Garages keep asking us for one tool that gets spin-on oil filters off: locking pliers, made to grip a round canister. The mechanic closes it on the filter with one hand, lets go, and it stays on while he gets a better hold and swings it. One tool has to cover canisters from 60 to 115 mm in diameter, set to size without other tools. A stuck filter can need 60 N·m. Closing should take no more than 180 N of squeeze, and one finger should free it again with no more than 90 N, even after a hard lock.

Filters sit in tight places, so keep it under 25 mm thick anywhere, and no longer than 280 mm when set to its smallest size, so it fits the usual drawer. It should weigh under 600 g. When it's open, the handles must still fit in one hand: 105 mm across at most, over their whole length. Expect 20 filters a day in a busy garage, with oil, damp and road salt all over it.

We're planning on 20,000 a year. We're an ordinary hand-tool works: machining, welding, presswork, forging, heat treatment and plating in house, with regular suppliers for castings, plastic mouldings, wire parts and standard fasteners. Tell me plainly where it falls short of any of this.

**Design reasoning**

**What a stuck canister does to the jaws**

Turning 60 N·m on a 60 mm canister takes 60/0.060 = 1,000 N along the surface at each jaw; on 115 mm it takes 522 N. I expect a 155 N squeeze to give about 1,100 N of grip, an estimate still to be tested. The small canister then needs 1,000/1,100 = 0.91 of the grip as drag. Smooth steel on oily paint won't give that, so the jaws need teeth that dent the shell. Grip and drag act at right angles, so together they make √(1,100² + 1,000²) = 1,490 N. With a third in hand, I design each jaw for 2,000 N.

**Holding on without the hand**

The canister's centre lies up to about 75 mm from the jaw pivot. A ratchet between plain handles would need 1,100 × 75/100 = 825 N from a hand 100 mm behind the pivot, against the 180 N allowed. Even at the end of a 280 mm tool, 170 mm behind the pivot, it would need 485 N. A toggle multiplies the squeeze just where it is needed.

The moving jaw turns on the fixed handle at A. The moving handle pushes the jaw at B, 28.3 mm from A, and a link runs from the handle at C to an abutment D in the fixed grip. When locked, C stands 0.76 mm past the line from B to D, so the canister's push holds the toggle against its stop. B, C and D keep the same triangle at every setting, and so the same lock.

At the closest setting the thrust passes 24.6 mm from A: 2,000 × 75/24.6 = 6.1 kN. An arm of 40 mm from A to B would cut that, but it puts the moving handle about 12 mm further out and uses up the hand span.

**One tool for 60 and 115 mm**

Moving D by 25 mm along the grip swings the jaw 49 degrees. Notches 2.5 mm apart would move the jaw 4.9 degrees a step, or 6.4 mm at the canister's centre: loose at one notch and crushing at the next. An M8 × 1.25 screw does it in 20 turns without steps. Its lead angle is 3.2 degrees, below the friction angle of about 7, so the setting stays.

**Keeping side load off the screw**

The thrust meets the screw at 21 degrees, which gives 5.7 kN along it and 2.2 kN across. At the closest setting the tip stands 27 mm out of its thread. Taking the side load there means 2,200 × 27 = 59 N·m on a 6.5 mm core, over 2,200 MPa. So the link ends in a foot crowned to a 12 mm ball, which slides in the grip's 12.2 mm bore. The bore takes the side load and the screw's cupped tip only pushes.

**Letting go with one finger**

The link's lobe stops on the nose of a small lever inside the moving handle. Pressing the lever's tail lifts the lobe and carries C back across the line. At full load the nose holds 6,100 × 0.76/35 = 132 N. With the finger 48 mm behind the lever's pivot and the lobe 13.3 mm ahead, that is 37 N. Joint friction should roughly double it.

**Jaws that seat on any diameter**

One arc fits one canister and touches smaller ones at a single place. Each jaw instead has two straight rows of four teeth, set as a shallow V: 34 degrees between the rows on the fixed jaw, 16 on the moving one. A 60 mm canister sits on the inner teeth, a 115 mm one further out along the rows.

The jaws are drop forged in 42CrMo4 and hardened to 48 HRC. Forging asks for a parting in the middle plane, 5 degrees of draft and a ramp from the 11 mm nose to the thinner body. The teeth are broached, and the cut runs out through a 6 mm radius, because a jaw bends most behind its last tooth.

Both jaws lie in one plane. Lapped side by side, two 8 mm bodies, two 2.5 mm cheeks and two 3 mm rivet heads would make 27 mm.

**Carrying the fixed jaw**

Its 8 mm tang enters the handle's 8.2 mm channel on two 5 mm rivets, 24 mm apart. With 2,000 N acting 93 mm ahead of the rear rivet, the front one carries 7.75 kN, or 190 MPa in double shear across the 5.1 mm hole it fills. The tang's back stays as forged and about 1.4 mm clear of the handle, so the rivets alone place the jaw.

**Handles from sheet**

A forged fixed handle would need a long stepped bore and a milled slot for the link. Pressed from 2.5 mm 16MnCr5, one blank gives flat cheeks, the round grip and a 12 mm collar, swaged shut, tack welded and tapped. No separate nut is needed. The thread gets neither case nor nickel, to keep its fit. Made solid, about 130 × 13 × 11 mm, the moving handle would weigh 146 g, a quarter of the mass allowed, so it is a 2 mm channel of the same steel. The link is 5 mm plate of it, and the lever is 1.5 mm DC01. All are case hardened and nickel plated. Press and forging dies pay at 20,000 a year.

**Pivots that stay free**

A plain rivet set hard would clamp the cheeks. A, B and C therefore turn on shoulder rivets of 23MnB4, 5.9 mm in 6 mm holes. Each shoulder ends against the far wall, and a tenon is spun over outside. The moving jaw is 7.85 mm thick, so it runs free between cheeks drawn onto the 8 mm tang.

**Spring and bought parts**

An extension spring of 0.9 mm wire opens the jaw and keeps the foot on the screw. At 56 mm it is stretched 18 mm at 1.3 N/mm, 23 N plus its initial tension. The two jaw rivets and the lever's 3 mm rivet are bought.

**Order of assembly**

Fixed jaw into the fixed handle, and its two rivets; moving jaw and pivot rivet; spring; link, its foot fed through the mouth ahead of the grip. The lever is riveted into the moving handle on the bench, and that pair goes on with two shoulder rivets. The screw goes in last.

**Check against the brief**

- Canisters of 60 to 115 mm: met. It closes to 54 mm and reaches 115 mm with the screw 20 turns out, set by the screw's knurled knob without other tools.
- Length at the smallest size, 280 mm: met at 248.5 mm; 273.5 mm at the largest.
- Thickness, 25 mm: met at 19.2 mm over the rivet heads.
- Mass, 600 g: about 490 g estimated, to be weighed.
- Open handles, 105 mm: met on nominal sizes, not yet shown with tolerances. They span about 83 mm at mid-grip and most at the tails. Measured from the level of the jaw pivot, the open tail lies 86 mm below at the closest setting and 88 mm at the widest, and the grip's back 14 mm above: 86 + 14 = 100 mm and 88 + 14 = 102 mm. The 3 mm left is under 3 degrees of toggle, so the tolerances at the link's heel must still be summed, and the heel made longer if they use it up.
- Stays on by itself: met by the geometry, with C 0.76 mm past centre at every setting; the lever's nose would have to stand 1.4 mm out of place to lose that.
- Squeeze, 180 N: to be tested; about 155 N expected.
- Release, 90 N: to be tested; about 80 N expected at full load.
- 60 N·m: to be tested, on the 60 mm canister first.
- 20 filters a day, and oil, damp and salt: to be tested. The collar's bare thread relies on oil, which salt water washes out, so it needs a lasting grease at assembly. The spring's wire is bare too and must become stainless.
- 20,000 a year: suits the dies; not costed.

The weakest piece is the fixed jaw. At 2,000 N on the largest canister I estimate 1,230 MPa behind the last tooth, and 1,340 MPa if the tip tooth carries it all, against a yield of about 1,400. The fixed handle at the spring tab's window is next: about 550 MPa, against 590 for the poorest steel of its grade. Margins of 4% and 7% on estimates don't show that either holds. Before release, a finer calculation that includes fatigue at 20 filters a day must show it, or the jaw must be made deeper behind its teeth and the handle stronger at the window.

To hold the hand span down, the link's heel stops the toggle at 34 degrees; at 45 the tails would span about 114 mm, 9 mm too much. The jaws open less for it: set for 60 mm, the open tips part by only about 55 mm. On canisters under about 75 mm the pliers therefore have to go on over the free end, with about 8 mm to spare between the jaws, and that needs room beyond the filter. Whether your garages have it is still an open question to you. At the widest setting the locked handles narrow to 38 mm at the front of the grip, which is slim for a large hand. Forcing the open handle against its stop also needs a test.

design.py (build123d, millimetres) builds the pieces and their assembly, and ends with product, the parts list, where each made piece names the folder of its shop programs. Its other words: bodies: what moves as one, the first standing still; joins: how the copies of a body hold; joints: a tree, each at 0 in the pose drawn; after: joints that move first; holds_by: the pair that keeps a setting, or hand, or load; stops: copies that meet at the end of a range; loops: pins that close a linkage; springs: their two ends; order: each copy with the way it comes from, and how far; show: about six seconds of the product at work; stands: false if it is held, hung or bolted down; set: formed after fitting; yearly: how many are made in a year; spec: the ratings, loads, sizes and flows of such a product; turn: leaves its place by turning.

FILE: design.py
"""Locking oil filter pliers for filters of 60 to 115 mm, locked at the closest setting (54 mm)."""
import math
from itertools import pairwise

from build123d import *


def polar(start, length, angle):
    return start[0] + length * math.cos(math.radians(angle)), start[1] + length * math.sin(math.radians(angle))


def seen_from(origin, point):
    return point[0] - origin[0], point[1] - origin[1]


# Pivots: x runs toward the screw, z = 0 is the middle plane of every flat piece
ORIGIN = (0, 0)
AXIS_Y = 5.3  # grip and screw
A = ORIGIN  # moving jaw in the fixed handle
B = (-4.2, -28)  # moving handle on the moving jaw
C = (20.6, -17.6)  # toggle link in the moving handle, 0.75 past the line BD
D = (82, AXIS_Y)  # centre of the link's foot
E = (68.8, -21.6)  # release lever
TANG_RIVETS = [(-10, 11.7), (13.4, 6.3)]
RIVET, SMALL_RIVET = (5, 8.8, 3), (3, 5.2, 1.8)  # DIN 660: shank, head, height of the head
RIVET_HOLE, SMALL_HOLE = 5.1, 3.2  # a 5 mm shank swells to fill its hole as it is set
PIVOT_HOLE, SHOULDER_D = 6, 5.9  # A, B and C turn on shoulder rivets
OPEN = 34  # swing of the toggle; more would spread the handles too far for one hand
RELEASE, KICK = 16.5, 8  # swing of the lever, and of the toggle that its nose lifts

# Both jaws, about A. An outline is corners (x, y, radius); its pad is forged stock for the teeth.
# A row of teeth is its first crest and its direction; a step or panel is its place and lean.
JAW_T, NOSE_T = 8, 11  # the cheeks are riveted tight on the fixed jaw
TANG_PLAY = 0.2  # across the channel, so that the plated tang slips in; its rivets then draw the cheeks on
MOVING_T = JAW_T - 0.15  # so that the moving jaw runs free between them
DRAFT, EDGE_R, RAMP, RAMP_R = 5, 0.6, 3, 1.5
PANEL, PANEL_DEPTH = (17, 6.2), 0.5
TEETH, TOOTH_PITCH, TOOTH_DEPTH, ROOT_R = 4, 4, 2.4, 0.5
HOLLOW_R = 6  # behind the last tooth, where a jaw bends most; forged and broached alike, so that the cut runs out without a step
BOSS_R, BOSS_GAP = 5.2, 1.1  # the moving jaw round A, and its room under the tang: both stay as forged

FIXED_JAW_BACK = [(-22, 21.7, 1.5), (-50, 21.4, 130), (-78.5, 14.5, 85), (-99.5, 3.5, 50), (-108.5, -8.5, 2), (-108.5, -14, 2)]
FIXED_JAW_PAD = [(-105, -19, 1.5), (-100.5, -18.5, 1.5), (-92, -8, 1.5), (-92.5, -4.5, 1.5), (-83, 2, 1.5), (-79.5, 0.5, 1.5), (-67, 4, 1.5)]
FIXED_JAW_ARCH = [(-63.5, 10.5, HOLLOW_R), (-45.5, 10.3, 80), (-17.6, 0, 1.5)]
TANG = [(-13, 0.7, 3), (-4, BOSS_R + BOSS_GAP, 16), (3.8, BOSS_R + BOSS_GAP, 6.5), (10, 1, 2), (16, 1, 2), (20, 4, 2), (20, 10.5, 2), (0, 13.5, 40), (-21.5, 14.9, 1)]
SPINE_R, SPINE_FROM, SPINE_TO, SPINE_ROOT_R = 3.9, 0.6, 39, 1.5  # the tang's round back, measured along the handle's; it deepens the neck
SPINE_GAP = 1.5  # as forged it stays clear of the handle's back: the two rivets alone place and carry the jaw
FIXED_ROWS = [((-101.2, -17.2), 50.5), ((-79.6, 1.6), 16.5)]
FIXED_FLANKS = [(-109, -18.3)], [(-94.5, -4), (-83, 3.5)], [(-64, 10.7), (-55, 8.7), (-55, -22), (-109, -22)]
FIXED_STEP, FIXED_PANEL = ((-58, 14.5), 10), ((-36, 14.3), 3)

MOVING_JAW_BACK = [(-89, -56.5, 2), (-84, -61, 2), (-71, -62, 70), (-42, -55.5, 120), (-22, -46, 50), (-6.5, -35.7, 7)]
MOVING_JAW_HEEL = [(2, -34, 6), (2, -22, 3), (5.5, -16, 3), (4, -7, 3), (BOSS_R, -2, BOSS_R), (BOSS_R, BOSS_R, BOSS_R), (-3.1, BOSS_R, BOSS_R), (-6, 1, 2)]  # relieved for spring and tang at the widest opening
MOVING_JAW_THROAT = [(-17.6, 0.1, 1.5), (-19, -16.5, 70), (-32, -41, 35), (-47.5, -48.5, HOLLOW_R)]
MOVING_JAW_PAD = [(-52.5, -45, 1.5), (-65.5, -48.5, 1.5), (-67.5, -51, 1.5), (-71, -51, 1.5), (-73.5, -48.7, 1.5), (-86.5, -48.3, 1.5), (-89, -51, 1.5)]
MOVING_ROWS = [((-85.9, -49.8), -2), ((-65.1, -49.9), 14)]
MOVING_FLANKS = [(-91, -53.6)], [(-71.5, -52.6), (-67, -52.4)], [(-47.5, -49.2), (-36, -40), (-91, -40)]
MOVING_STEP, MOVING_PANEL = ((-40, -50), 18), ((-20, -37.5), 20)
EYE, EYE_HOLE, EYE_T = (0.6, -15), 3.6, 2.6
EYE_POCKET, EYE_POCKET_R, EYE_POCKET_FILLET = (2.5, -14.5), 6.5, 2

# Fixed handle, about A. A channel has a back, a rim, and sections: x, width, corner radius, depth of the form.
FIXED_SHEET, FORM_DEPTH = 2.5, 50  # thick enough for the toggle's thrust, and to be tapped itself
CHEEKS, HEAD_R = JAW_T + TANG_PLAY + 2 * FIXED_SHEET, 2.5 * FIXED_SHEET
GRIP_D, GRIP_FROM, GRIP_TO = 17.2, 72, 106.5
NECK_FROM = GRIP_TO + 2  # inside
COLLAR_D, COLLAR_FROM, COLLAR_TO, COLLAR_EDGE = 12, 115, 125, 0.5  # swaged shut, tack welded and tapped
MOUTH, MOUTH_FROM, MOUTH_TO = 11, 55, 67.5  # lets the link's foot in
SLOT, SEAM = 5.5, 0.3  # between the grip's turned-in edges, and under the collar
RIB_W, RIB_H, TACK_R, TACK_H = 2.2, 0.5, 5, 1
FIXED_BACK = Spline((-21, 22.1), (0, 20.8), (28, 16.9), (50, 14.9), (GRIP_FROM, AXIS_Y + GRIP_D / 2), tangents=[(1, 0), (1, 0)])
FIXED_RIM = [(-20.5, 23), (-20, 11), (-16.3, -0.5), (-7.6, -7.7), (4.3, -7.7), (23.5, -4), (44, -1.6), (59, -1.6), (GRIP_FROM + 1, -2.4)]
FIXED_SECTIONS = [(26, CHEEKS, HEAD_R, FORM_DEPTH), (GRIP_FROM, GRIP_D, GRIP_D / 2 - 0.1, GRIP_D)]
TAB_W, TAB_L, TAB_ROOT_Y, TAB_CURL, WINDOW_R = 3, 15, 13.9, 75, 1  # spring tab, lanced from the back and curled to a hook
TAB_R = 2 * FIXED_SHEET  # middle of both its bends: 1.5 thicknesses inside, the least for this steel
SCREW_AXIS = Axis((0, AXIS_Y, 0), (1, 0, 0))

# Moving handle, about B
SHEET = 2
FORK, WAIST, BELLY, TAIL_W = JAW_T + 2 * SHEET, 9.2, 13, 13.4  # widths
LEAN = 12  # of the step behind the cheeks, and of the press's stroke
MOVING_BACK = Spline((13.7, -5.2), (27, -1.6), (42, 1), (64, -0.8), (84, -4.6), (105, -8), (127, -9), tangents=[polar(ORIGIN, 1, LEAN), (1, 0)])
MOVING_RIM = [(-2.8, 5.5), (10, 11.5), (22.5, 16.5), (32.5, 16.8), (53, 13.5), (69, 12), (79, 8), (89, 1.7), (99, -2.6), (114, -4.2), (120, -4.8), (125, -7.5)]
MOVING_NOTCH, CHEEK_R, TAIL_END = [(11.7, -12), (9.7, -3.8), (1.7, -6.3)], 6.4, (124, -8)
MOVING_SECTIONS = [(x, width, radius, FORM_DEPTH) for x, width, radius in [(34, WAIST, 4.5), (64, BELLY, 5), (80, BELLY, 5), (114, 16, 7.9)]]
CHEEK_STEPS = [(0, WAIST, 0), (2.5, FORK, 0), (4, FORK, 0), (7, FORK, 4), (24, FORK, 4)]  # ahead of the back, width, drop
MOVING_PIVOTS, LEVER_PIVOT = [ORIGIN, seen_from(B, C)], seen_from(B, E)

# Release lever, about E
LEVER_SHEET, LEVER_W, LEVER_TAIL_W = 1.5, 8.6, 11.4
NOSE_X, NOSE_W = -17, 4.7  # pinched so that both walls lie wholly under the link's lobe, level with the pivot
LEVER_BACK = Spline((-19, -3.8), (-9, -4.3), (4, -4.4), (18, -3.4), (38, -1), (55, 2.6))
LEVER_RIM, LEVER_END = [(-11, 0), (-6, 3), (1, 4.6), (15, 2.8), (32, 4.4), (42, 5.1), (49, 4.6), (54, 3.3)], (53, 2.6)
LEVER_SECTIONS = [(x, width, radius, FORM_DEPTH) for x, width, radius in [(-13, NOSE_W, 2.3), (-3, LEVER_W, 3), (9, LEVER_W, 3), (43, 13, 6.4)]]

# Toggle link, about C
LINK_T, FOOT_R = 5, 6  # the foot is crowned to a ball that fits the grip's bore and the screw's cup
CROWN_NECK, CROWN_STOCK = [(-4, 5.7), (-6, 7.5)], 0.02  # its run-out ahead of the foot's centre, and stock on the blank
FOOT, LOBE_Y = seen_from(C, D), seen_from(C, E)[1] + 0.05
LINK_BACK = [(-2.5, 5.3, 6), (21, 14.2, 2.5), (24, 13.6, 2.5), (58, 27.5, 8), (62.5, 27.5, 1)]  # its notch clears the spring
LINK_BELLY = [(62.5, 17.6, 0.5), (55, 17.4, 3), (39.5, 9.5, 10), (36.3, 3, 8)]
LINK_LOBE = [(36.2, LOBE_Y, 1), (32.3, LOBE_Y, 12), (23, 0, 8), (1.5, -6, 6)]  # stops the toggle past centre; the lever's nose rolls on it
LINK_HEEL = [(-12.1, -6.8, 2.5)]  # ends the opening
PEG_D, PEG_H = LINK_T, 2.7  # half-sheared; the grip's turned-in edge keeps the idle foot in

# Adjusting screw, ISO M8 x 1.25, fit 6G/6e: room for the collar's quench and the screw's phosphate
THREAD, PITCH, TURNS = 8, 1.25, 20
KNOB_D, KNOB_L, KNOB_R, KNOB_X = 15, 7, 1.5, 133  # knurled
TIP_D, TIP_L = 6, 1.2
CUP_D, CUP_R = 5.2, FOOT_R + 0.2  # seats the link's foot
CUP_DEPTH = CUP_R - math.sqrt(CUP_R**2 - (CUP_D / 2) ** 2)
SCREW_L = KNOB_X - D[0] - FOOT_R

SPRING_D, WIRE, COILS = 6.4, 0.9, 31
SPRING_FREE = (COILS + 1) * WIRE + 2 * (SPRING_D - 2 * WIRE)  # inside the loops
SPRING_L, SPRING_ANGLE = 56, 22  # at its longest
HOOK = polar(EYE, 1, SPRING_ANGLE)
TAB_HOOK = polar(HOOK, SPRING_L, SPRING_ANGLE)

FLOOR = CHEEKS / 2 + RIVET[2]
ON_BASE = (Align.CENTER, Align.CENTER, Align.MIN)


def rounded(corners):
    with BuildSketch() as outline:
        with BuildLine():
            FilletPolyline(*(corner[:2] for corner in corners), radius=[corner[2] for corner in corners], close=True)
        make_face()
    return outline.sketch


def across(point, lean):
    """The upright plane through a point that looks along the direction lean."""
    return Plane(point, x_dir=polar(ORIGIN, 1, lean + 90), z_dir=polar(ORIGIN, 1, lean))


def forging(corners, thick, step, panel, stock):
    """A jaw as forged: thick nose, ramp, thin body, round edges and an oval panel in each side. stock: on each side of the body."""
    with BuildPart() as jaw:
        extrude(rounded(corners), NOSE_T, dir=(0, 0, 1))
        draft(jaw.faces() - jaw.faces().filter_by(Plane.XY), Plane.XY, DRAFT)
        with BuildSketch(across(step[0], step[1] - 90)):
            with BuildLine():
                side = FilletPolyline((-100, NOSE_T / 2), (0, NOSE_T / 2), (RAMP, thick / 2 + stock), (100, thick / 2 + stock), radius=RAMP_R)
                Polyline(side @ 1, (100, 2 * NOSE_T), (-100, 2 * NOSE_T), side @ 0)
            make_face()
        extrude(amount=80, both=True, mode=Mode.SUBTRACT)
        flanks = jaw.faces().filter_by(lambda face: abs(face.normal_at().Z) < 0.5)
        fillet(flanks.edges().filter_by(lambda edge: min(end.Z for end in edge.vertices()) > EDGE_R), EDGE_R)
        with BuildSketch(Plane.XY.offset(thick / 2 + stock)), Locations(panel[0]):
            SlotOverall(*PANEL, rotation=panel[1])
        extrude(amount=-PANEL_DEPTH - stock, taper=30, mode=Mode.SUBTRACT)
        mirror(about=Plane.XY)
    return jaw.part


def teeth(row, side):
    """Crests and roots of one row. With side 1 the metal lies to its left."""
    first, way = row
    points = [first]
    for k in range(1, TEETH):
        root = polar(polar(first, (k - 0.5) * TOOTH_PITCH, way), side * TOOTH_DEPTH, way + 90)
        points += [root, polar(first, k * TOOTH_PITCH, way)]
    return points


def gullet(rows, flanks, side):
    """What the broach takes from a jaw: both rows of teeth, and the flanks before, between and after them."""
    near, far = (teeth(row, side) for row in rows)
    before, between, after = flanks
    roots = [Vector(point) for point in near[1::2] + between + far[1::2]]
    with BuildSketch() as cut:
        Polygon(*before, *near, *between, *far, *after, align=None)
        fillet([corner for corner in cut.vertices() if Vector(corner) in roots], ROOT_R)
        fillet(cut.vertices().sort_by_distance(after[0])[0], HOLLOW_R)
    return cut.sketch


def fixed_forging(stock=0):
    spine = Pos(0, -FIXED_SHEET - SPINE_GAP - SPINE_R) * FIXED_BACK.edge().trim(SPINE_FROM / FIXED_BACK.length, SPINE_TO / FIXED_BACK.length)
    with BuildPart() as jaw:
        with BuildSketch(across(spine @ 0, 180)):
            Circle(SPINE_R)
        sweep(path=spine)
        fillet(jaw.edges().sort_by(Axis.X)[-1], SPINE_R - 1)
        revolve(jaw.faces().sort_by(Axis.X)[0], Axis(spine @ 0 + (0, SPINE_R + SPINE_ROOT_R), (0, 0, -1)), 90)  # root radius, up into the jaw's shoulder
        add(forging(FIXED_JAW_BACK + FIXED_JAW_PAD + FIXED_JAW_ARCH + TANG, JAW_T, FIXED_STEP, FIXED_PANEL, stock))
    return jaw.part


def make_fixed_jaw():
    with BuildPart() as jaw:
        add(fixed_forging())
        extrude(gullet(FIXED_ROWS, FIXED_FLANKS, 1), NOSE_T, both=True, mode=Mode.SUBTRACT)
        with Locations(*TANG_RIVETS):
            Hole(RIVET_HOLE / 2)
    return jaw.part


def moving_forging(stock=0):
    with BuildPart() as pocket:
        Cone(EYE_POCKET_R - 1, EYE_POCKET_R + 0.5, (JAW_T + 1 - EYE_T) / 2, align=ON_BASE)
        fillet(pocket.edges().sort_by(Axis.Z)[0], EYE_POCKET_FILLET)
    with BuildPart() as jaw:
        add(forging(MOVING_JAW_BACK + MOVING_JAW_HEEL + MOVING_JAW_THROAT + MOVING_JAW_PAD, MOVING_T, MOVING_STEP, MOVING_PANEL, stock))
        with Locations(EYE_POCKET), Locations(Plane.XY.offset(EYE_T / 2), Plane.YX.offset(EYE_T / 2)):
            add(pocket.part, mode=Mode.SUBTRACT)
    return jaw.part


def make_moving_jaw():
    with BuildPart() as jaw:
        add(moving_forging())
        extrude(gullet(MOVING_ROWS, MOVING_FLANKS, -1), NOSE_T, both=True, mode=Mode.SUBTRACT)
        with Locations(A, B):
            Hole(PIVOT_HOLE / 2)
        with Locations(EYE):
            Hole(EYE_HOLE / 2)
    return jaw.part


def blend(sections, x):
    """Width, corner radius and depth at x, eased from one section to the next."""
    for (x0, *near), (x1, *far) in pairwise(sections):
        if x <= x1:
            ease = (1 - math.cos(math.pi * max(x - x0, 0) / (x1 - x0))) / 2
            return [a + (b - a) * ease for a, b in zip(near, far)]
    return sections[-1][1:]


def trough(back, sections, side, wall, lean=0, count=24):
    """What a channel bounds, outside (wall 0) or inside. With side 1 it opens toward +y, turned by lean."""
    with BuildPart() as solid:
        for k in range(count + 1):
            plane = across(back @ (k / count), lean)
            width, radius, depth = blend(sections, plane.origin.X)
            floor = wall / plane.z_dir.dot(back % (k / count))
            with BuildSketch(plane), Locations((side * depth / 2, 0)):
                RectangleRounded(depth - 2 * floor, width - 2 * wall, radius - wall)
        loft()
    return solid.part


def round_tail(end, width, lean=0, length=150):
    """A channel's trim, seen along the press's stroke."""
    with BuildSketch(across(end, lean + 90)) as trim, Locations((length / 2, 0)):
        SlotOverall(length, width)
    return trim.sketch


def pivot_holes(*places):
    """Through both walls of a channel: the near one takes a rivet's shoulder, the far one its tenon."""
    with BuildPart() as holes, Locations(*places):
        Cylinder(PIVOT_HOLE / 2, CHEEKS, align=ON_BASE)
        Cylinder(RIVET_HOLE / 2, 2 * CHEEKS)
    return holes.part


def make_fixed_handle():
    grip, collar, bore, wall = GRIP_D / 2, COLLAR_D / 2, THREAD / 2, FIXED_SHEET
    curl = polar(TAB_HOOK, TAB_R - wall / 2, SPRING_ANGLE)  # the spring's loop lies in its hollow
    collar_x, tab_x = (COLLAR_FROM + COLLAR_TO) / 2, curl[0] - TAB_R
    with BuildPart() as handle:
        add(trough(FIXED_BACK, FIXED_SECTIONS, -1, 0))
        add(trough(FIXED_BACK, FIXED_SECTIONS, -1, wall), mode=Mode.SUBTRACT)
        with BuildSketch():  # cheeks
            with BuildLine():
                Spline(*FIXED_RIM)
                Polyline(FIXED_RIM[-1], (FIXED_RIM[-1][0], FIXED_RIM[0][1]), FIXED_RIM[0])
            make_face()
        extrude(amount=GRIP_D, both=True, mode=Mode.INTERSECT)
        with BuildSketch(Plane(SCREW_AXIS.position)) as half:  # round grip, neck and collar
            with BuildLine():
                Polyline((GRIP_TO, grip), (GRIP_FROM, grip), (GRIP_FROM, 0), (COLLAR_TO, 0), (COLLAR_TO, collar), (COLLAR_FROM, collar))
                TangentArc((GRIP_TO, grip), (COLLAR_FROM, collar), tangent=(1, 0))
            make_face()
            fillet(half.vertices().group_by(Axis.X)[-1].sort_by(Axis.Y)[-1], COLLAR_EDGE)
        revolve(axis=SCREW_AXIS)
        with Locations((collar_x - 1, AXIS_Y)):  # ribs where the closing dies meet
            Box(COLLAR_TO - COLLAR_FROM + 1, RIB_W, COLLAR_D + 2 * RIB_H)
        with BuildSketch(Plane.XZ.offset(-AXIS_Y)):  # mouth, slot and seam
            Polygon((MOUTH_FROM, 0), (MOUTH_FROM, MOUTH / 2), (MOUTH_TO, MOUTH / 2), (GRIP_FROM + 1, SLOT / 2), (NECK_FROM, SLOT / 2),
                    (COLLAR_FROM - 1, SEAM / 2), (COLLAR_TO, SEAM / 2), (COLLAR_TO, 0), align=None)
            mirror(about=Plane.XZ)
        extrude(amount=GRIP_D, mode=Mode.SUBTRACT)
        with Locations((collar_x, AXIS_Y - collar - TACK_H + TACK_R)):  # tack weld across the seam
            Sphere(TACK_R)
        with BuildSketch(Plane(SCREW_AXIS.position)):  # bore and thread
            Polygon((GRIP_FROM, 0), (COLLAR_TO + 1, 0), (COLLAR_TO + 1, bore), (COLLAR_FROM - 1, bore), (NECK_FROM, grip - wall), (GRIP_FROM, grip - wall), align=None)
        revolve(axis=SCREW_AXIS, mode=Mode.SUBTRACT)
        with BuildSketch(Plane.XZ.offset(-TAB_ROOT_Y)), Locations((tab_x - TAB_R + TAB_L / 2, 0)):  # window and spring tab
            RectangleRounded(TAB_L, TAB_W, WINDOW_R)
        extrude(amount=1.5 * wall, both=True, mode=Mode.SUBTRACT)
        with BuildSketch():
            with BuildLine():
                FilletPolyline((tab_x - TAB_R - 1, TAB_ROOT_Y), (tab_x, TAB_ROOT_Y), (tab_x, curl[1]), radius=TAB_R)
                CenterArc(curl, TAB_R, 180, TAB_CURL)
            trace(line_width=wall)
        extrude(amount=TAB_W / 2, both=True)
        with Locations(*TANG_RIVETS):
            Hole(RIVET_HOLE / 2)
        add(pivot_holes(A), mode=Mode.SUBTRACT)
    return handle.part


def moving_form(wall):
    """The moving handle's trough, stepped out to flat cheeks at the front."""
    front, (_, _, radius, depth) = across(MOVING_BACK @ 0, LEAN), MOVING_SECTIONS[0]
    with BuildPart() as form:
        for ahead, width, drop in CHEEK_STEPS:
            with BuildSketch(front.offset(-ahead)), Locations((depth / 2 - drop, 0)):
                RectangleRounded(depth - 2 * wall, width - 2 * wall, radius - wall)
        loft(ruled=True)
        add(trough(MOVING_BACK, MOVING_SECTIONS, 1, wall, LEAN))
    return form.part


def make_moving_handle():
    with BuildPart() as handle:
        add(moving_form(0))
        add(moving_form(SHEET), mode=Mode.SUBTRACT)
        with BuildSketch():
            with BuildLine():
                Spline(*MOVING_RIM)
                Polyline(MOVING_RIM[-1], (MOVING_RIM[-1][0], MOVING_NOTCH[0][1]), *MOVING_NOTCH)
                RadiusArc(MOVING_NOTCH[-1], MOVING_RIM[0], CHEEK_R)
            make_face()
        extrude(amount=TAIL_W, both=True, mode=Mode.INTERSECT)
        extrude(round_tail(TAIL_END, TAIL_W, LEAN), FORM_DEPTH, both=True, mode=Mode.INTERSECT)
        add(pivot_holes(*MOVING_PIVOTS), mode=Mode.SUBTRACT)
        with Locations(LEVER_PIVOT):
            Hole(SMALL_HOLE / 2)
    return handle.part


def lever_form(wall):
    return trough(LEVER_BACK, LEVER_SECTIONS, 1, wall)


def make_release_lever():
    with BuildPart() as lever:
        add(lever_form(0))
        add(lever_form(LEVER_SHEET), mode=Mode.SUBTRACT)
        with BuildSketch():
            with BuildLine():
                Spline(*LEVER_RIM)
                Polyline(LEVER_RIM[-1], (LEVER_RIM[-1][0], -LEVER_W), (NOSE_X, -LEVER_W), (NOSE_X, 0), LEVER_RIM[0])
            make_face()
        extrude(amount=LEVER_TAIL_W, both=True, mode=Mode.INTERSECT)
        extrude(round_tail(LEVER_END, LEVER_TAIL_W), FORM_DEPTH, both=True, mode=Mode.INTERSECT)
        Hole(SMALL_HOLE / 2)
    return lever.part


def link_outline():
    with BuildSketch() as outline:
        add(rounded(LINK_BACK + LINK_BELLY + LINK_LOBE + LINK_HEEL))
        with Locations(FOOT):
            Circle(FOOT_R + CROWN_STOCK)
    return outline.sketch


def make_toggle_link():
    far = 2 * FOOT_R
    with BuildPart() as link:
        extrude(link_outline(), LINK_T / 2, both=True)
        Hole(PIVOT_HOLE / 2)
        with BuildSketch(Plane(FOOT)):
            with BuildLine():
                CenterArc(ORIGIN, FOOT_R, 0, 90)
                Polyline((0, FOOT_R), *CROWN_NECK, (far, far), (far, 0), (FOOT_R, 0))
            make_face()
        revolve(axis=Axis(FOOT, (1, 0, 0)), mode=Mode.SUBTRACT)
        with Locations((*FOOT, LINK_T / 2)):
            Cylinder(PEG_D / 2, PEG_H, align=ON_BASE)
        with Locations((*FOOT, -LINK_T / 2)):
            Cylinder(PEG_D / 2, PEG_H, align=ON_BASE, mode=Mode.SUBTRACT)
    return link.part

def make_adjusting_screw():
    tip, shoulder = -SCREW_L - CUP_DEPTH, TIP_L - SCREW_L
    with BuildPart() as screw:
        with BuildSketch(Plane.XZ) as half:
            with BuildLine():
                TangentArc((0, -SCREW_L), (CUP_D / 2, tip), tangent=(1, 0))
                Polyline((CUP_D / 2, tip), (TIP_D / 2, tip), (TIP_D / 2, shoulder), (THREAD / 2, shoulder + (THREAD - TIP_D) / 2), (THREAD / 2, 0),
                         (KNOB_D / 2, 0), (KNOB_D / 2, KNOB_L), (0, KNOB_L), (0, -SCREW_L))
            make_face()
            fillet(half.vertices().group_by(Axis.X)[-1], KNOB_R)
        revolve()
    return screw.part


def make_spring():
    with BuildPart() as spring:
        Cylinder(SPRING_D / 2, SPRING_L, align=ON_BASE)
        Cylinder(SPRING_D / 2 - WIRE, SPRING_L, align=ON_BASE, mode=Mode.SUBTRACT)
    return spring.part


def make_rivet(size, grip, shank, shoulder=0):
    """As set. A pivot's shoulder passes the near wall and ends on the inside of the far one, so that the heads can't draw them together."""
    _, head, high = size
    with BuildPart() as rivet:
        with BuildSketch(Plane.XZ):
            with BuildLine():
                Polyline((0, high), (0, -grip / 2), (shank / 2, -grip / 2), (shank / 2, 0), (head / 2, 0))
                TangentArc((0, high), (head / 2, 0), tangent=(1, 0))
            make_face()
        revolve()
        mirror(about=Plane.XY.offset(-grip / 2))
        if shoulder:
            with Locations((0, 0, -shoulder)):
                Cylinder(SHOULDER_D / 2, shoulder, align=ON_BASE)
    return rivet.part


def make_pivot_rivet():
    return make_rivet(RIVET, CHEEKS, RIVET_HOLE, CHEEKS - FIXED_SHEET)


def make_handle_rivet():
    return make_rivet(RIVET, FORK, RIVET_HOLE, FORK - SHEET)


def make_link_rivet():
    return make_rivet(RIVET, WAIST, RIVET_HOLE, WAIST - SHEET)


def at(point, z=0):
    return [*point, FLOOR + z]


if __name__ == "__main__":
    along_x, jaw_rivet = Rot(0, 90, 0), make_rivet(RIVET, CHEEKS, RIVET_HOLE)
    assembly = Compound(children=[
        Location(at(A)) * make_fixed_handle(),  # Fixed handle-1
        Location(at(A)) * make_fixed_jaw(),  # Fixed jaw-1
        Location(at(A)) * make_moving_jaw(),  # Moving jaw-1
        Location(at(B)) * make_moving_handle(),  # Moving handle-1
        Location(at(C)) * make_toggle_link(),  # Toggle link-1
        Location(at(E)) * make_release_lever(),  # Release lever-1
        Location(at((KNOB_X, AXIS_Y))) * along_x * make_adjusting_screw(),  # Adjusting screw-1
        Location(at(HOOK), (0, 0, SPRING_ANGLE)) * along_x * make_spring(),  # Spring-1
        *[Location(at(place, CHEEKS / 2)) * jaw_rivet for place in TANG_RIVETS],  # Jaw rivet
        Location(at(A, CHEEKS / 2)) * make_pivot_rivet(),  # Pivot rivet-1
        Location(at(B, FORK / 2)) * make_handle_rivet(),  # Handle rivet-1
        Location(at(C, WAIST / 2)) * make_link_rivet(),  # Link rivet-1
        Location(at(E, BELLY / 2)) * make_rivet(SMALL_RIVET, BELLY, SMALL_RIVET[0]),  # Lever rivet-1
    ])

UP, DOWN, REAR = [0, 0, 1], [0, 0, -1], [1, 0, 0]
JAW_STEEL = "alloy steel 42CrMo4"
CASE_STEEL = "case-hardening steel 16MnCr5"
RIVET_STEEL = {"material": "bolt steel 23MnB4", "finish": "nickel"}
product = {
    "name": "Locking oil filter pliers",
    "yearly": 20000,
    "pieces": {
        "Fixed handle": {"folder": "fixed_handle", "material": CASE_STEEL, "finish": "satin nickel",
                         "threads": [{"male": False, "d": THREAD, "pitch": PITCH, "from": [COLLAR_TO, AXIS_Y, 0], "to": [COLLAR_FROM - 1, AXIS_Y, 0]}]},
        "Fixed jaw": {"folder": "fixed_jaw", "material": JAW_STEEL, "finish": "satin nickel"},
        "Moving jaw": {"folder": "moving_jaw", "material": JAW_STEEL, "finish": "satin nickel"},
        "Moving handle": {"folder": "moving_handle", "material": CASE_STEEL, "finish": "satin nickel"},
        "Toggle link": {"folder": "toggle_link", "material": CASE_STEEL, "finish": "satin nickel"},
        "Release lever": {"folder": "release_lever", "material": "steel DC01", "finish": "satin nickel"},
        "Adjusting screw": {"folder": "adjusting_screw", "material": "bolt steel 23MnB4", "finish": "#6e6650 phosphated steel",
                            "threads": [{"male": True, "d": THREAD, "pitch": PITCH, "from": [0, 0, TIP_L - SCREW_L], "to": [0, 0, -PITCH]}]},
        "Spring": {"folder": "spring", "material": "spring steel", "finish": "#555040 steel"},  # temper colour of the wire
        "Pivot rivet": {"folder": "pivot_rivet", "set": True, **RIVET_STEEL},
        "Handle rivet": {"folder": "handle_rivet", "set": True, **RIVET_STEEL},
        "Link rivet": {"folder": "link_rivet", "set": True, **RIVET_STEEL},
        "Jaw rivet": {"bought": f"RIVET {RIVET[0]}x{CHEEKS:g}", **RIVET_STEEL},  # tempered to 25 to 30 HRC
        "Lever rivet": {"bought": f"RIVET {SMALL_RIVET[0]}x{BELLY:g}", **RIVET_STEEL},  # spun lightly; the channel's back keeps its walls apart
    },
    "bodies": {
        "frame": ["Fixed handle-1"],
        "screw": ["Adjusting screw-1"],
        "jaw": ["Moving jaw-1"],
        "handle": ["Moving handle-1", "Handle rivet-1", "Link rivet-1", "Lever rivet-1"],
        "link": ["Toggle link-1"],
        "lever": ["Release lever-1"],
    },
    "joins": [
        ["Jaw rivet-1", "Fixed jaw-1", "stake"],  # pressed home: they fill their holes and clamp the cheeks on the tang
        ["Jaw rivet-2", "Fixed jaw-1", "stake"],
        ["Pivot rivet-1", "Fixed handle-1", "stake"],  # tails spun on an orbital riveter, whose light force doesn't swell the shoulders
        ["Handle rivet-1", "Moving handle-1", "stake"],
        ["Link rivet-1", "Moving handle-1", "stake"],
    ],
    "joints": [
        {"name": "adjust", "type": "screw", "on": "frame", "moves": "screw", "at": at(D), "axis": REAR, "pitch": PITCH,
         "range": [0, 360 * TURNS], "after": {"toggle": 0}},  # it turns with the toggle open too, and on until it is out
        {"name": "foot", "type": "turn-slide", "on": "frame", "moves": "link", "at": at(D), "axis": REAR, "about": UP},
        {"name": "toggle", "type": "hinge", "on": "link", "moves": "handle", "at": at(C), "axis": DOWN,
         "range": [0, OPEN], "after": {"adjust": 0}},  # it opens at any setting; in the last three turns the handle's nose would meet the jaw from 37 degrees
        {"name": "jaw", "type": "hinge", "on": "frame", "moves": "jaw", "at": at(A), "axis": UP},
        {"name": "release", "type": "hinge", "on": "handle", "moves": "lever", "at": at(E), "axis": DOWN,
         "range": [0, RELEASE], "after": {"toggle": KICK}, "holds_by": "hand"},  # its nose itself pushes the toggle over centre
    ],
    "loops": [
        {"between": ["jaw", "handle"], "at": at(B), "axis": UP},
        {"between": ["link", "screw"], "type": "ball", "at": at(D), "axis": UP},  # spring and grip press the ball foot into the screw's cup
    ],
    "stops": [
        {"joint": "toggle", "at": 0, "between": ["Toggle link-1", "Release lever-1"]},
        {"joint": "toggle", "at": OPEN, "between": ["Toggle link-1", "Moving handle-1"]},
        {"joint": "release", "at": 0, "between": ["Release lever-1", "Moving handle-1"]},
        {"joint": "release", "at": RELEASE, "between": ["Release lever-1", "Moving handle-1"]},
        {"joint": "adjust", "at": 0, "between": ["Moving jaw-1", "Fixed jaw-1"]},
    ],
    "springs": [{"copy": "Spring-1", "from": ["jaw", at(HOOK)], "to": ["frame", at(TAB_HOOK)]}],
    "order": [
        {"put": ["Fixed handle-1"]},
        {"put": ["Fixed jaw-1"], "from": [-1, 0, 0], "travel": 50},
        {"put": ["Jaw rivet-1", "Jaw rivet-2"], "from": UP, "travel": 20},
        {"put": ["Moving jaw-1"], "from": [0, -1, 0], "travel": 30},
        {"put": ["Pivot rivet-1"], "from": UP, "travel": 20},
        {"put": ["Spring-1"], "from": [0, -1, 0], "travel": 30},  # hooked on the tab and in the eye with the jaw open
        {"put": ["Toggle link-1"], "turn": {"at": at(D), "axis": UP, "angle": 45}, "path": [[-18, 0, 0], [0, -30, 0]]},
        {"group": "handle", "steps": [
            {"put": ["Moving handle-1"]},
            {"put": ["Release lever-1"], "from": [0, 1, 0], "travel": 20},
            {"put": ["Lever rivet-1"], "from": UP, "travel": 20}]},
        {"put": ["@handle"], "from": [0, -1, 0], "travel": 30},
        {"put": ["Handle rivet-1", "Link rivet-1"], "from": UP, "travel": 20},
        {"put": ["Adjusting screw-1"], "from": REAR, "travel": 45},
    ],
    "show": [
        {"move": {"adjust": 0, "toggle": KICK, "release": RELEASE}, "seconds": 0.7},
        {"move": {"adjust": 0, "toggle": OPEN, "release": 0}, "seconds": 0.8},
        {"move": {"adjust": 360 * TURNS, "toggle": OPEN}, "seconds": 2},
        {"move": {"adjust": 360 * TURNS, "toggle": 0}, "seconds": 1},
        {"move": {"adjust": 0, "toggle": 0}, "seconds": 2},
    ],
    "stands": False,
    "spec": {
        "size": [250, 83, None],
        "grams": 750,
        "work": [{"drive": "adjust", "by": "finger", "out": "jaw", "travel": 49},  # filters up to 115
                 {"drive": "toggle", "by": "hand", "out": "jaw", "travel": 6.5}],
        "loads": [{"joint": "toggle", "newtons": 155}, {"joint": "release", "newtons": 80},  # to lock, and to free that grip
                  {"on": "Fixed jaw-1", "newtons": 2000, "way": [0, 1, 0], "at": at(FIXED_ROWS[1][0])},  # grip, and 60 Nm on a stuck filter
                  {"on": "Moving jaw-1", "newtons": 2000, "way": [0, -1, 0], "at": at(MOVING_ROWS[1][0])}],
    },
}
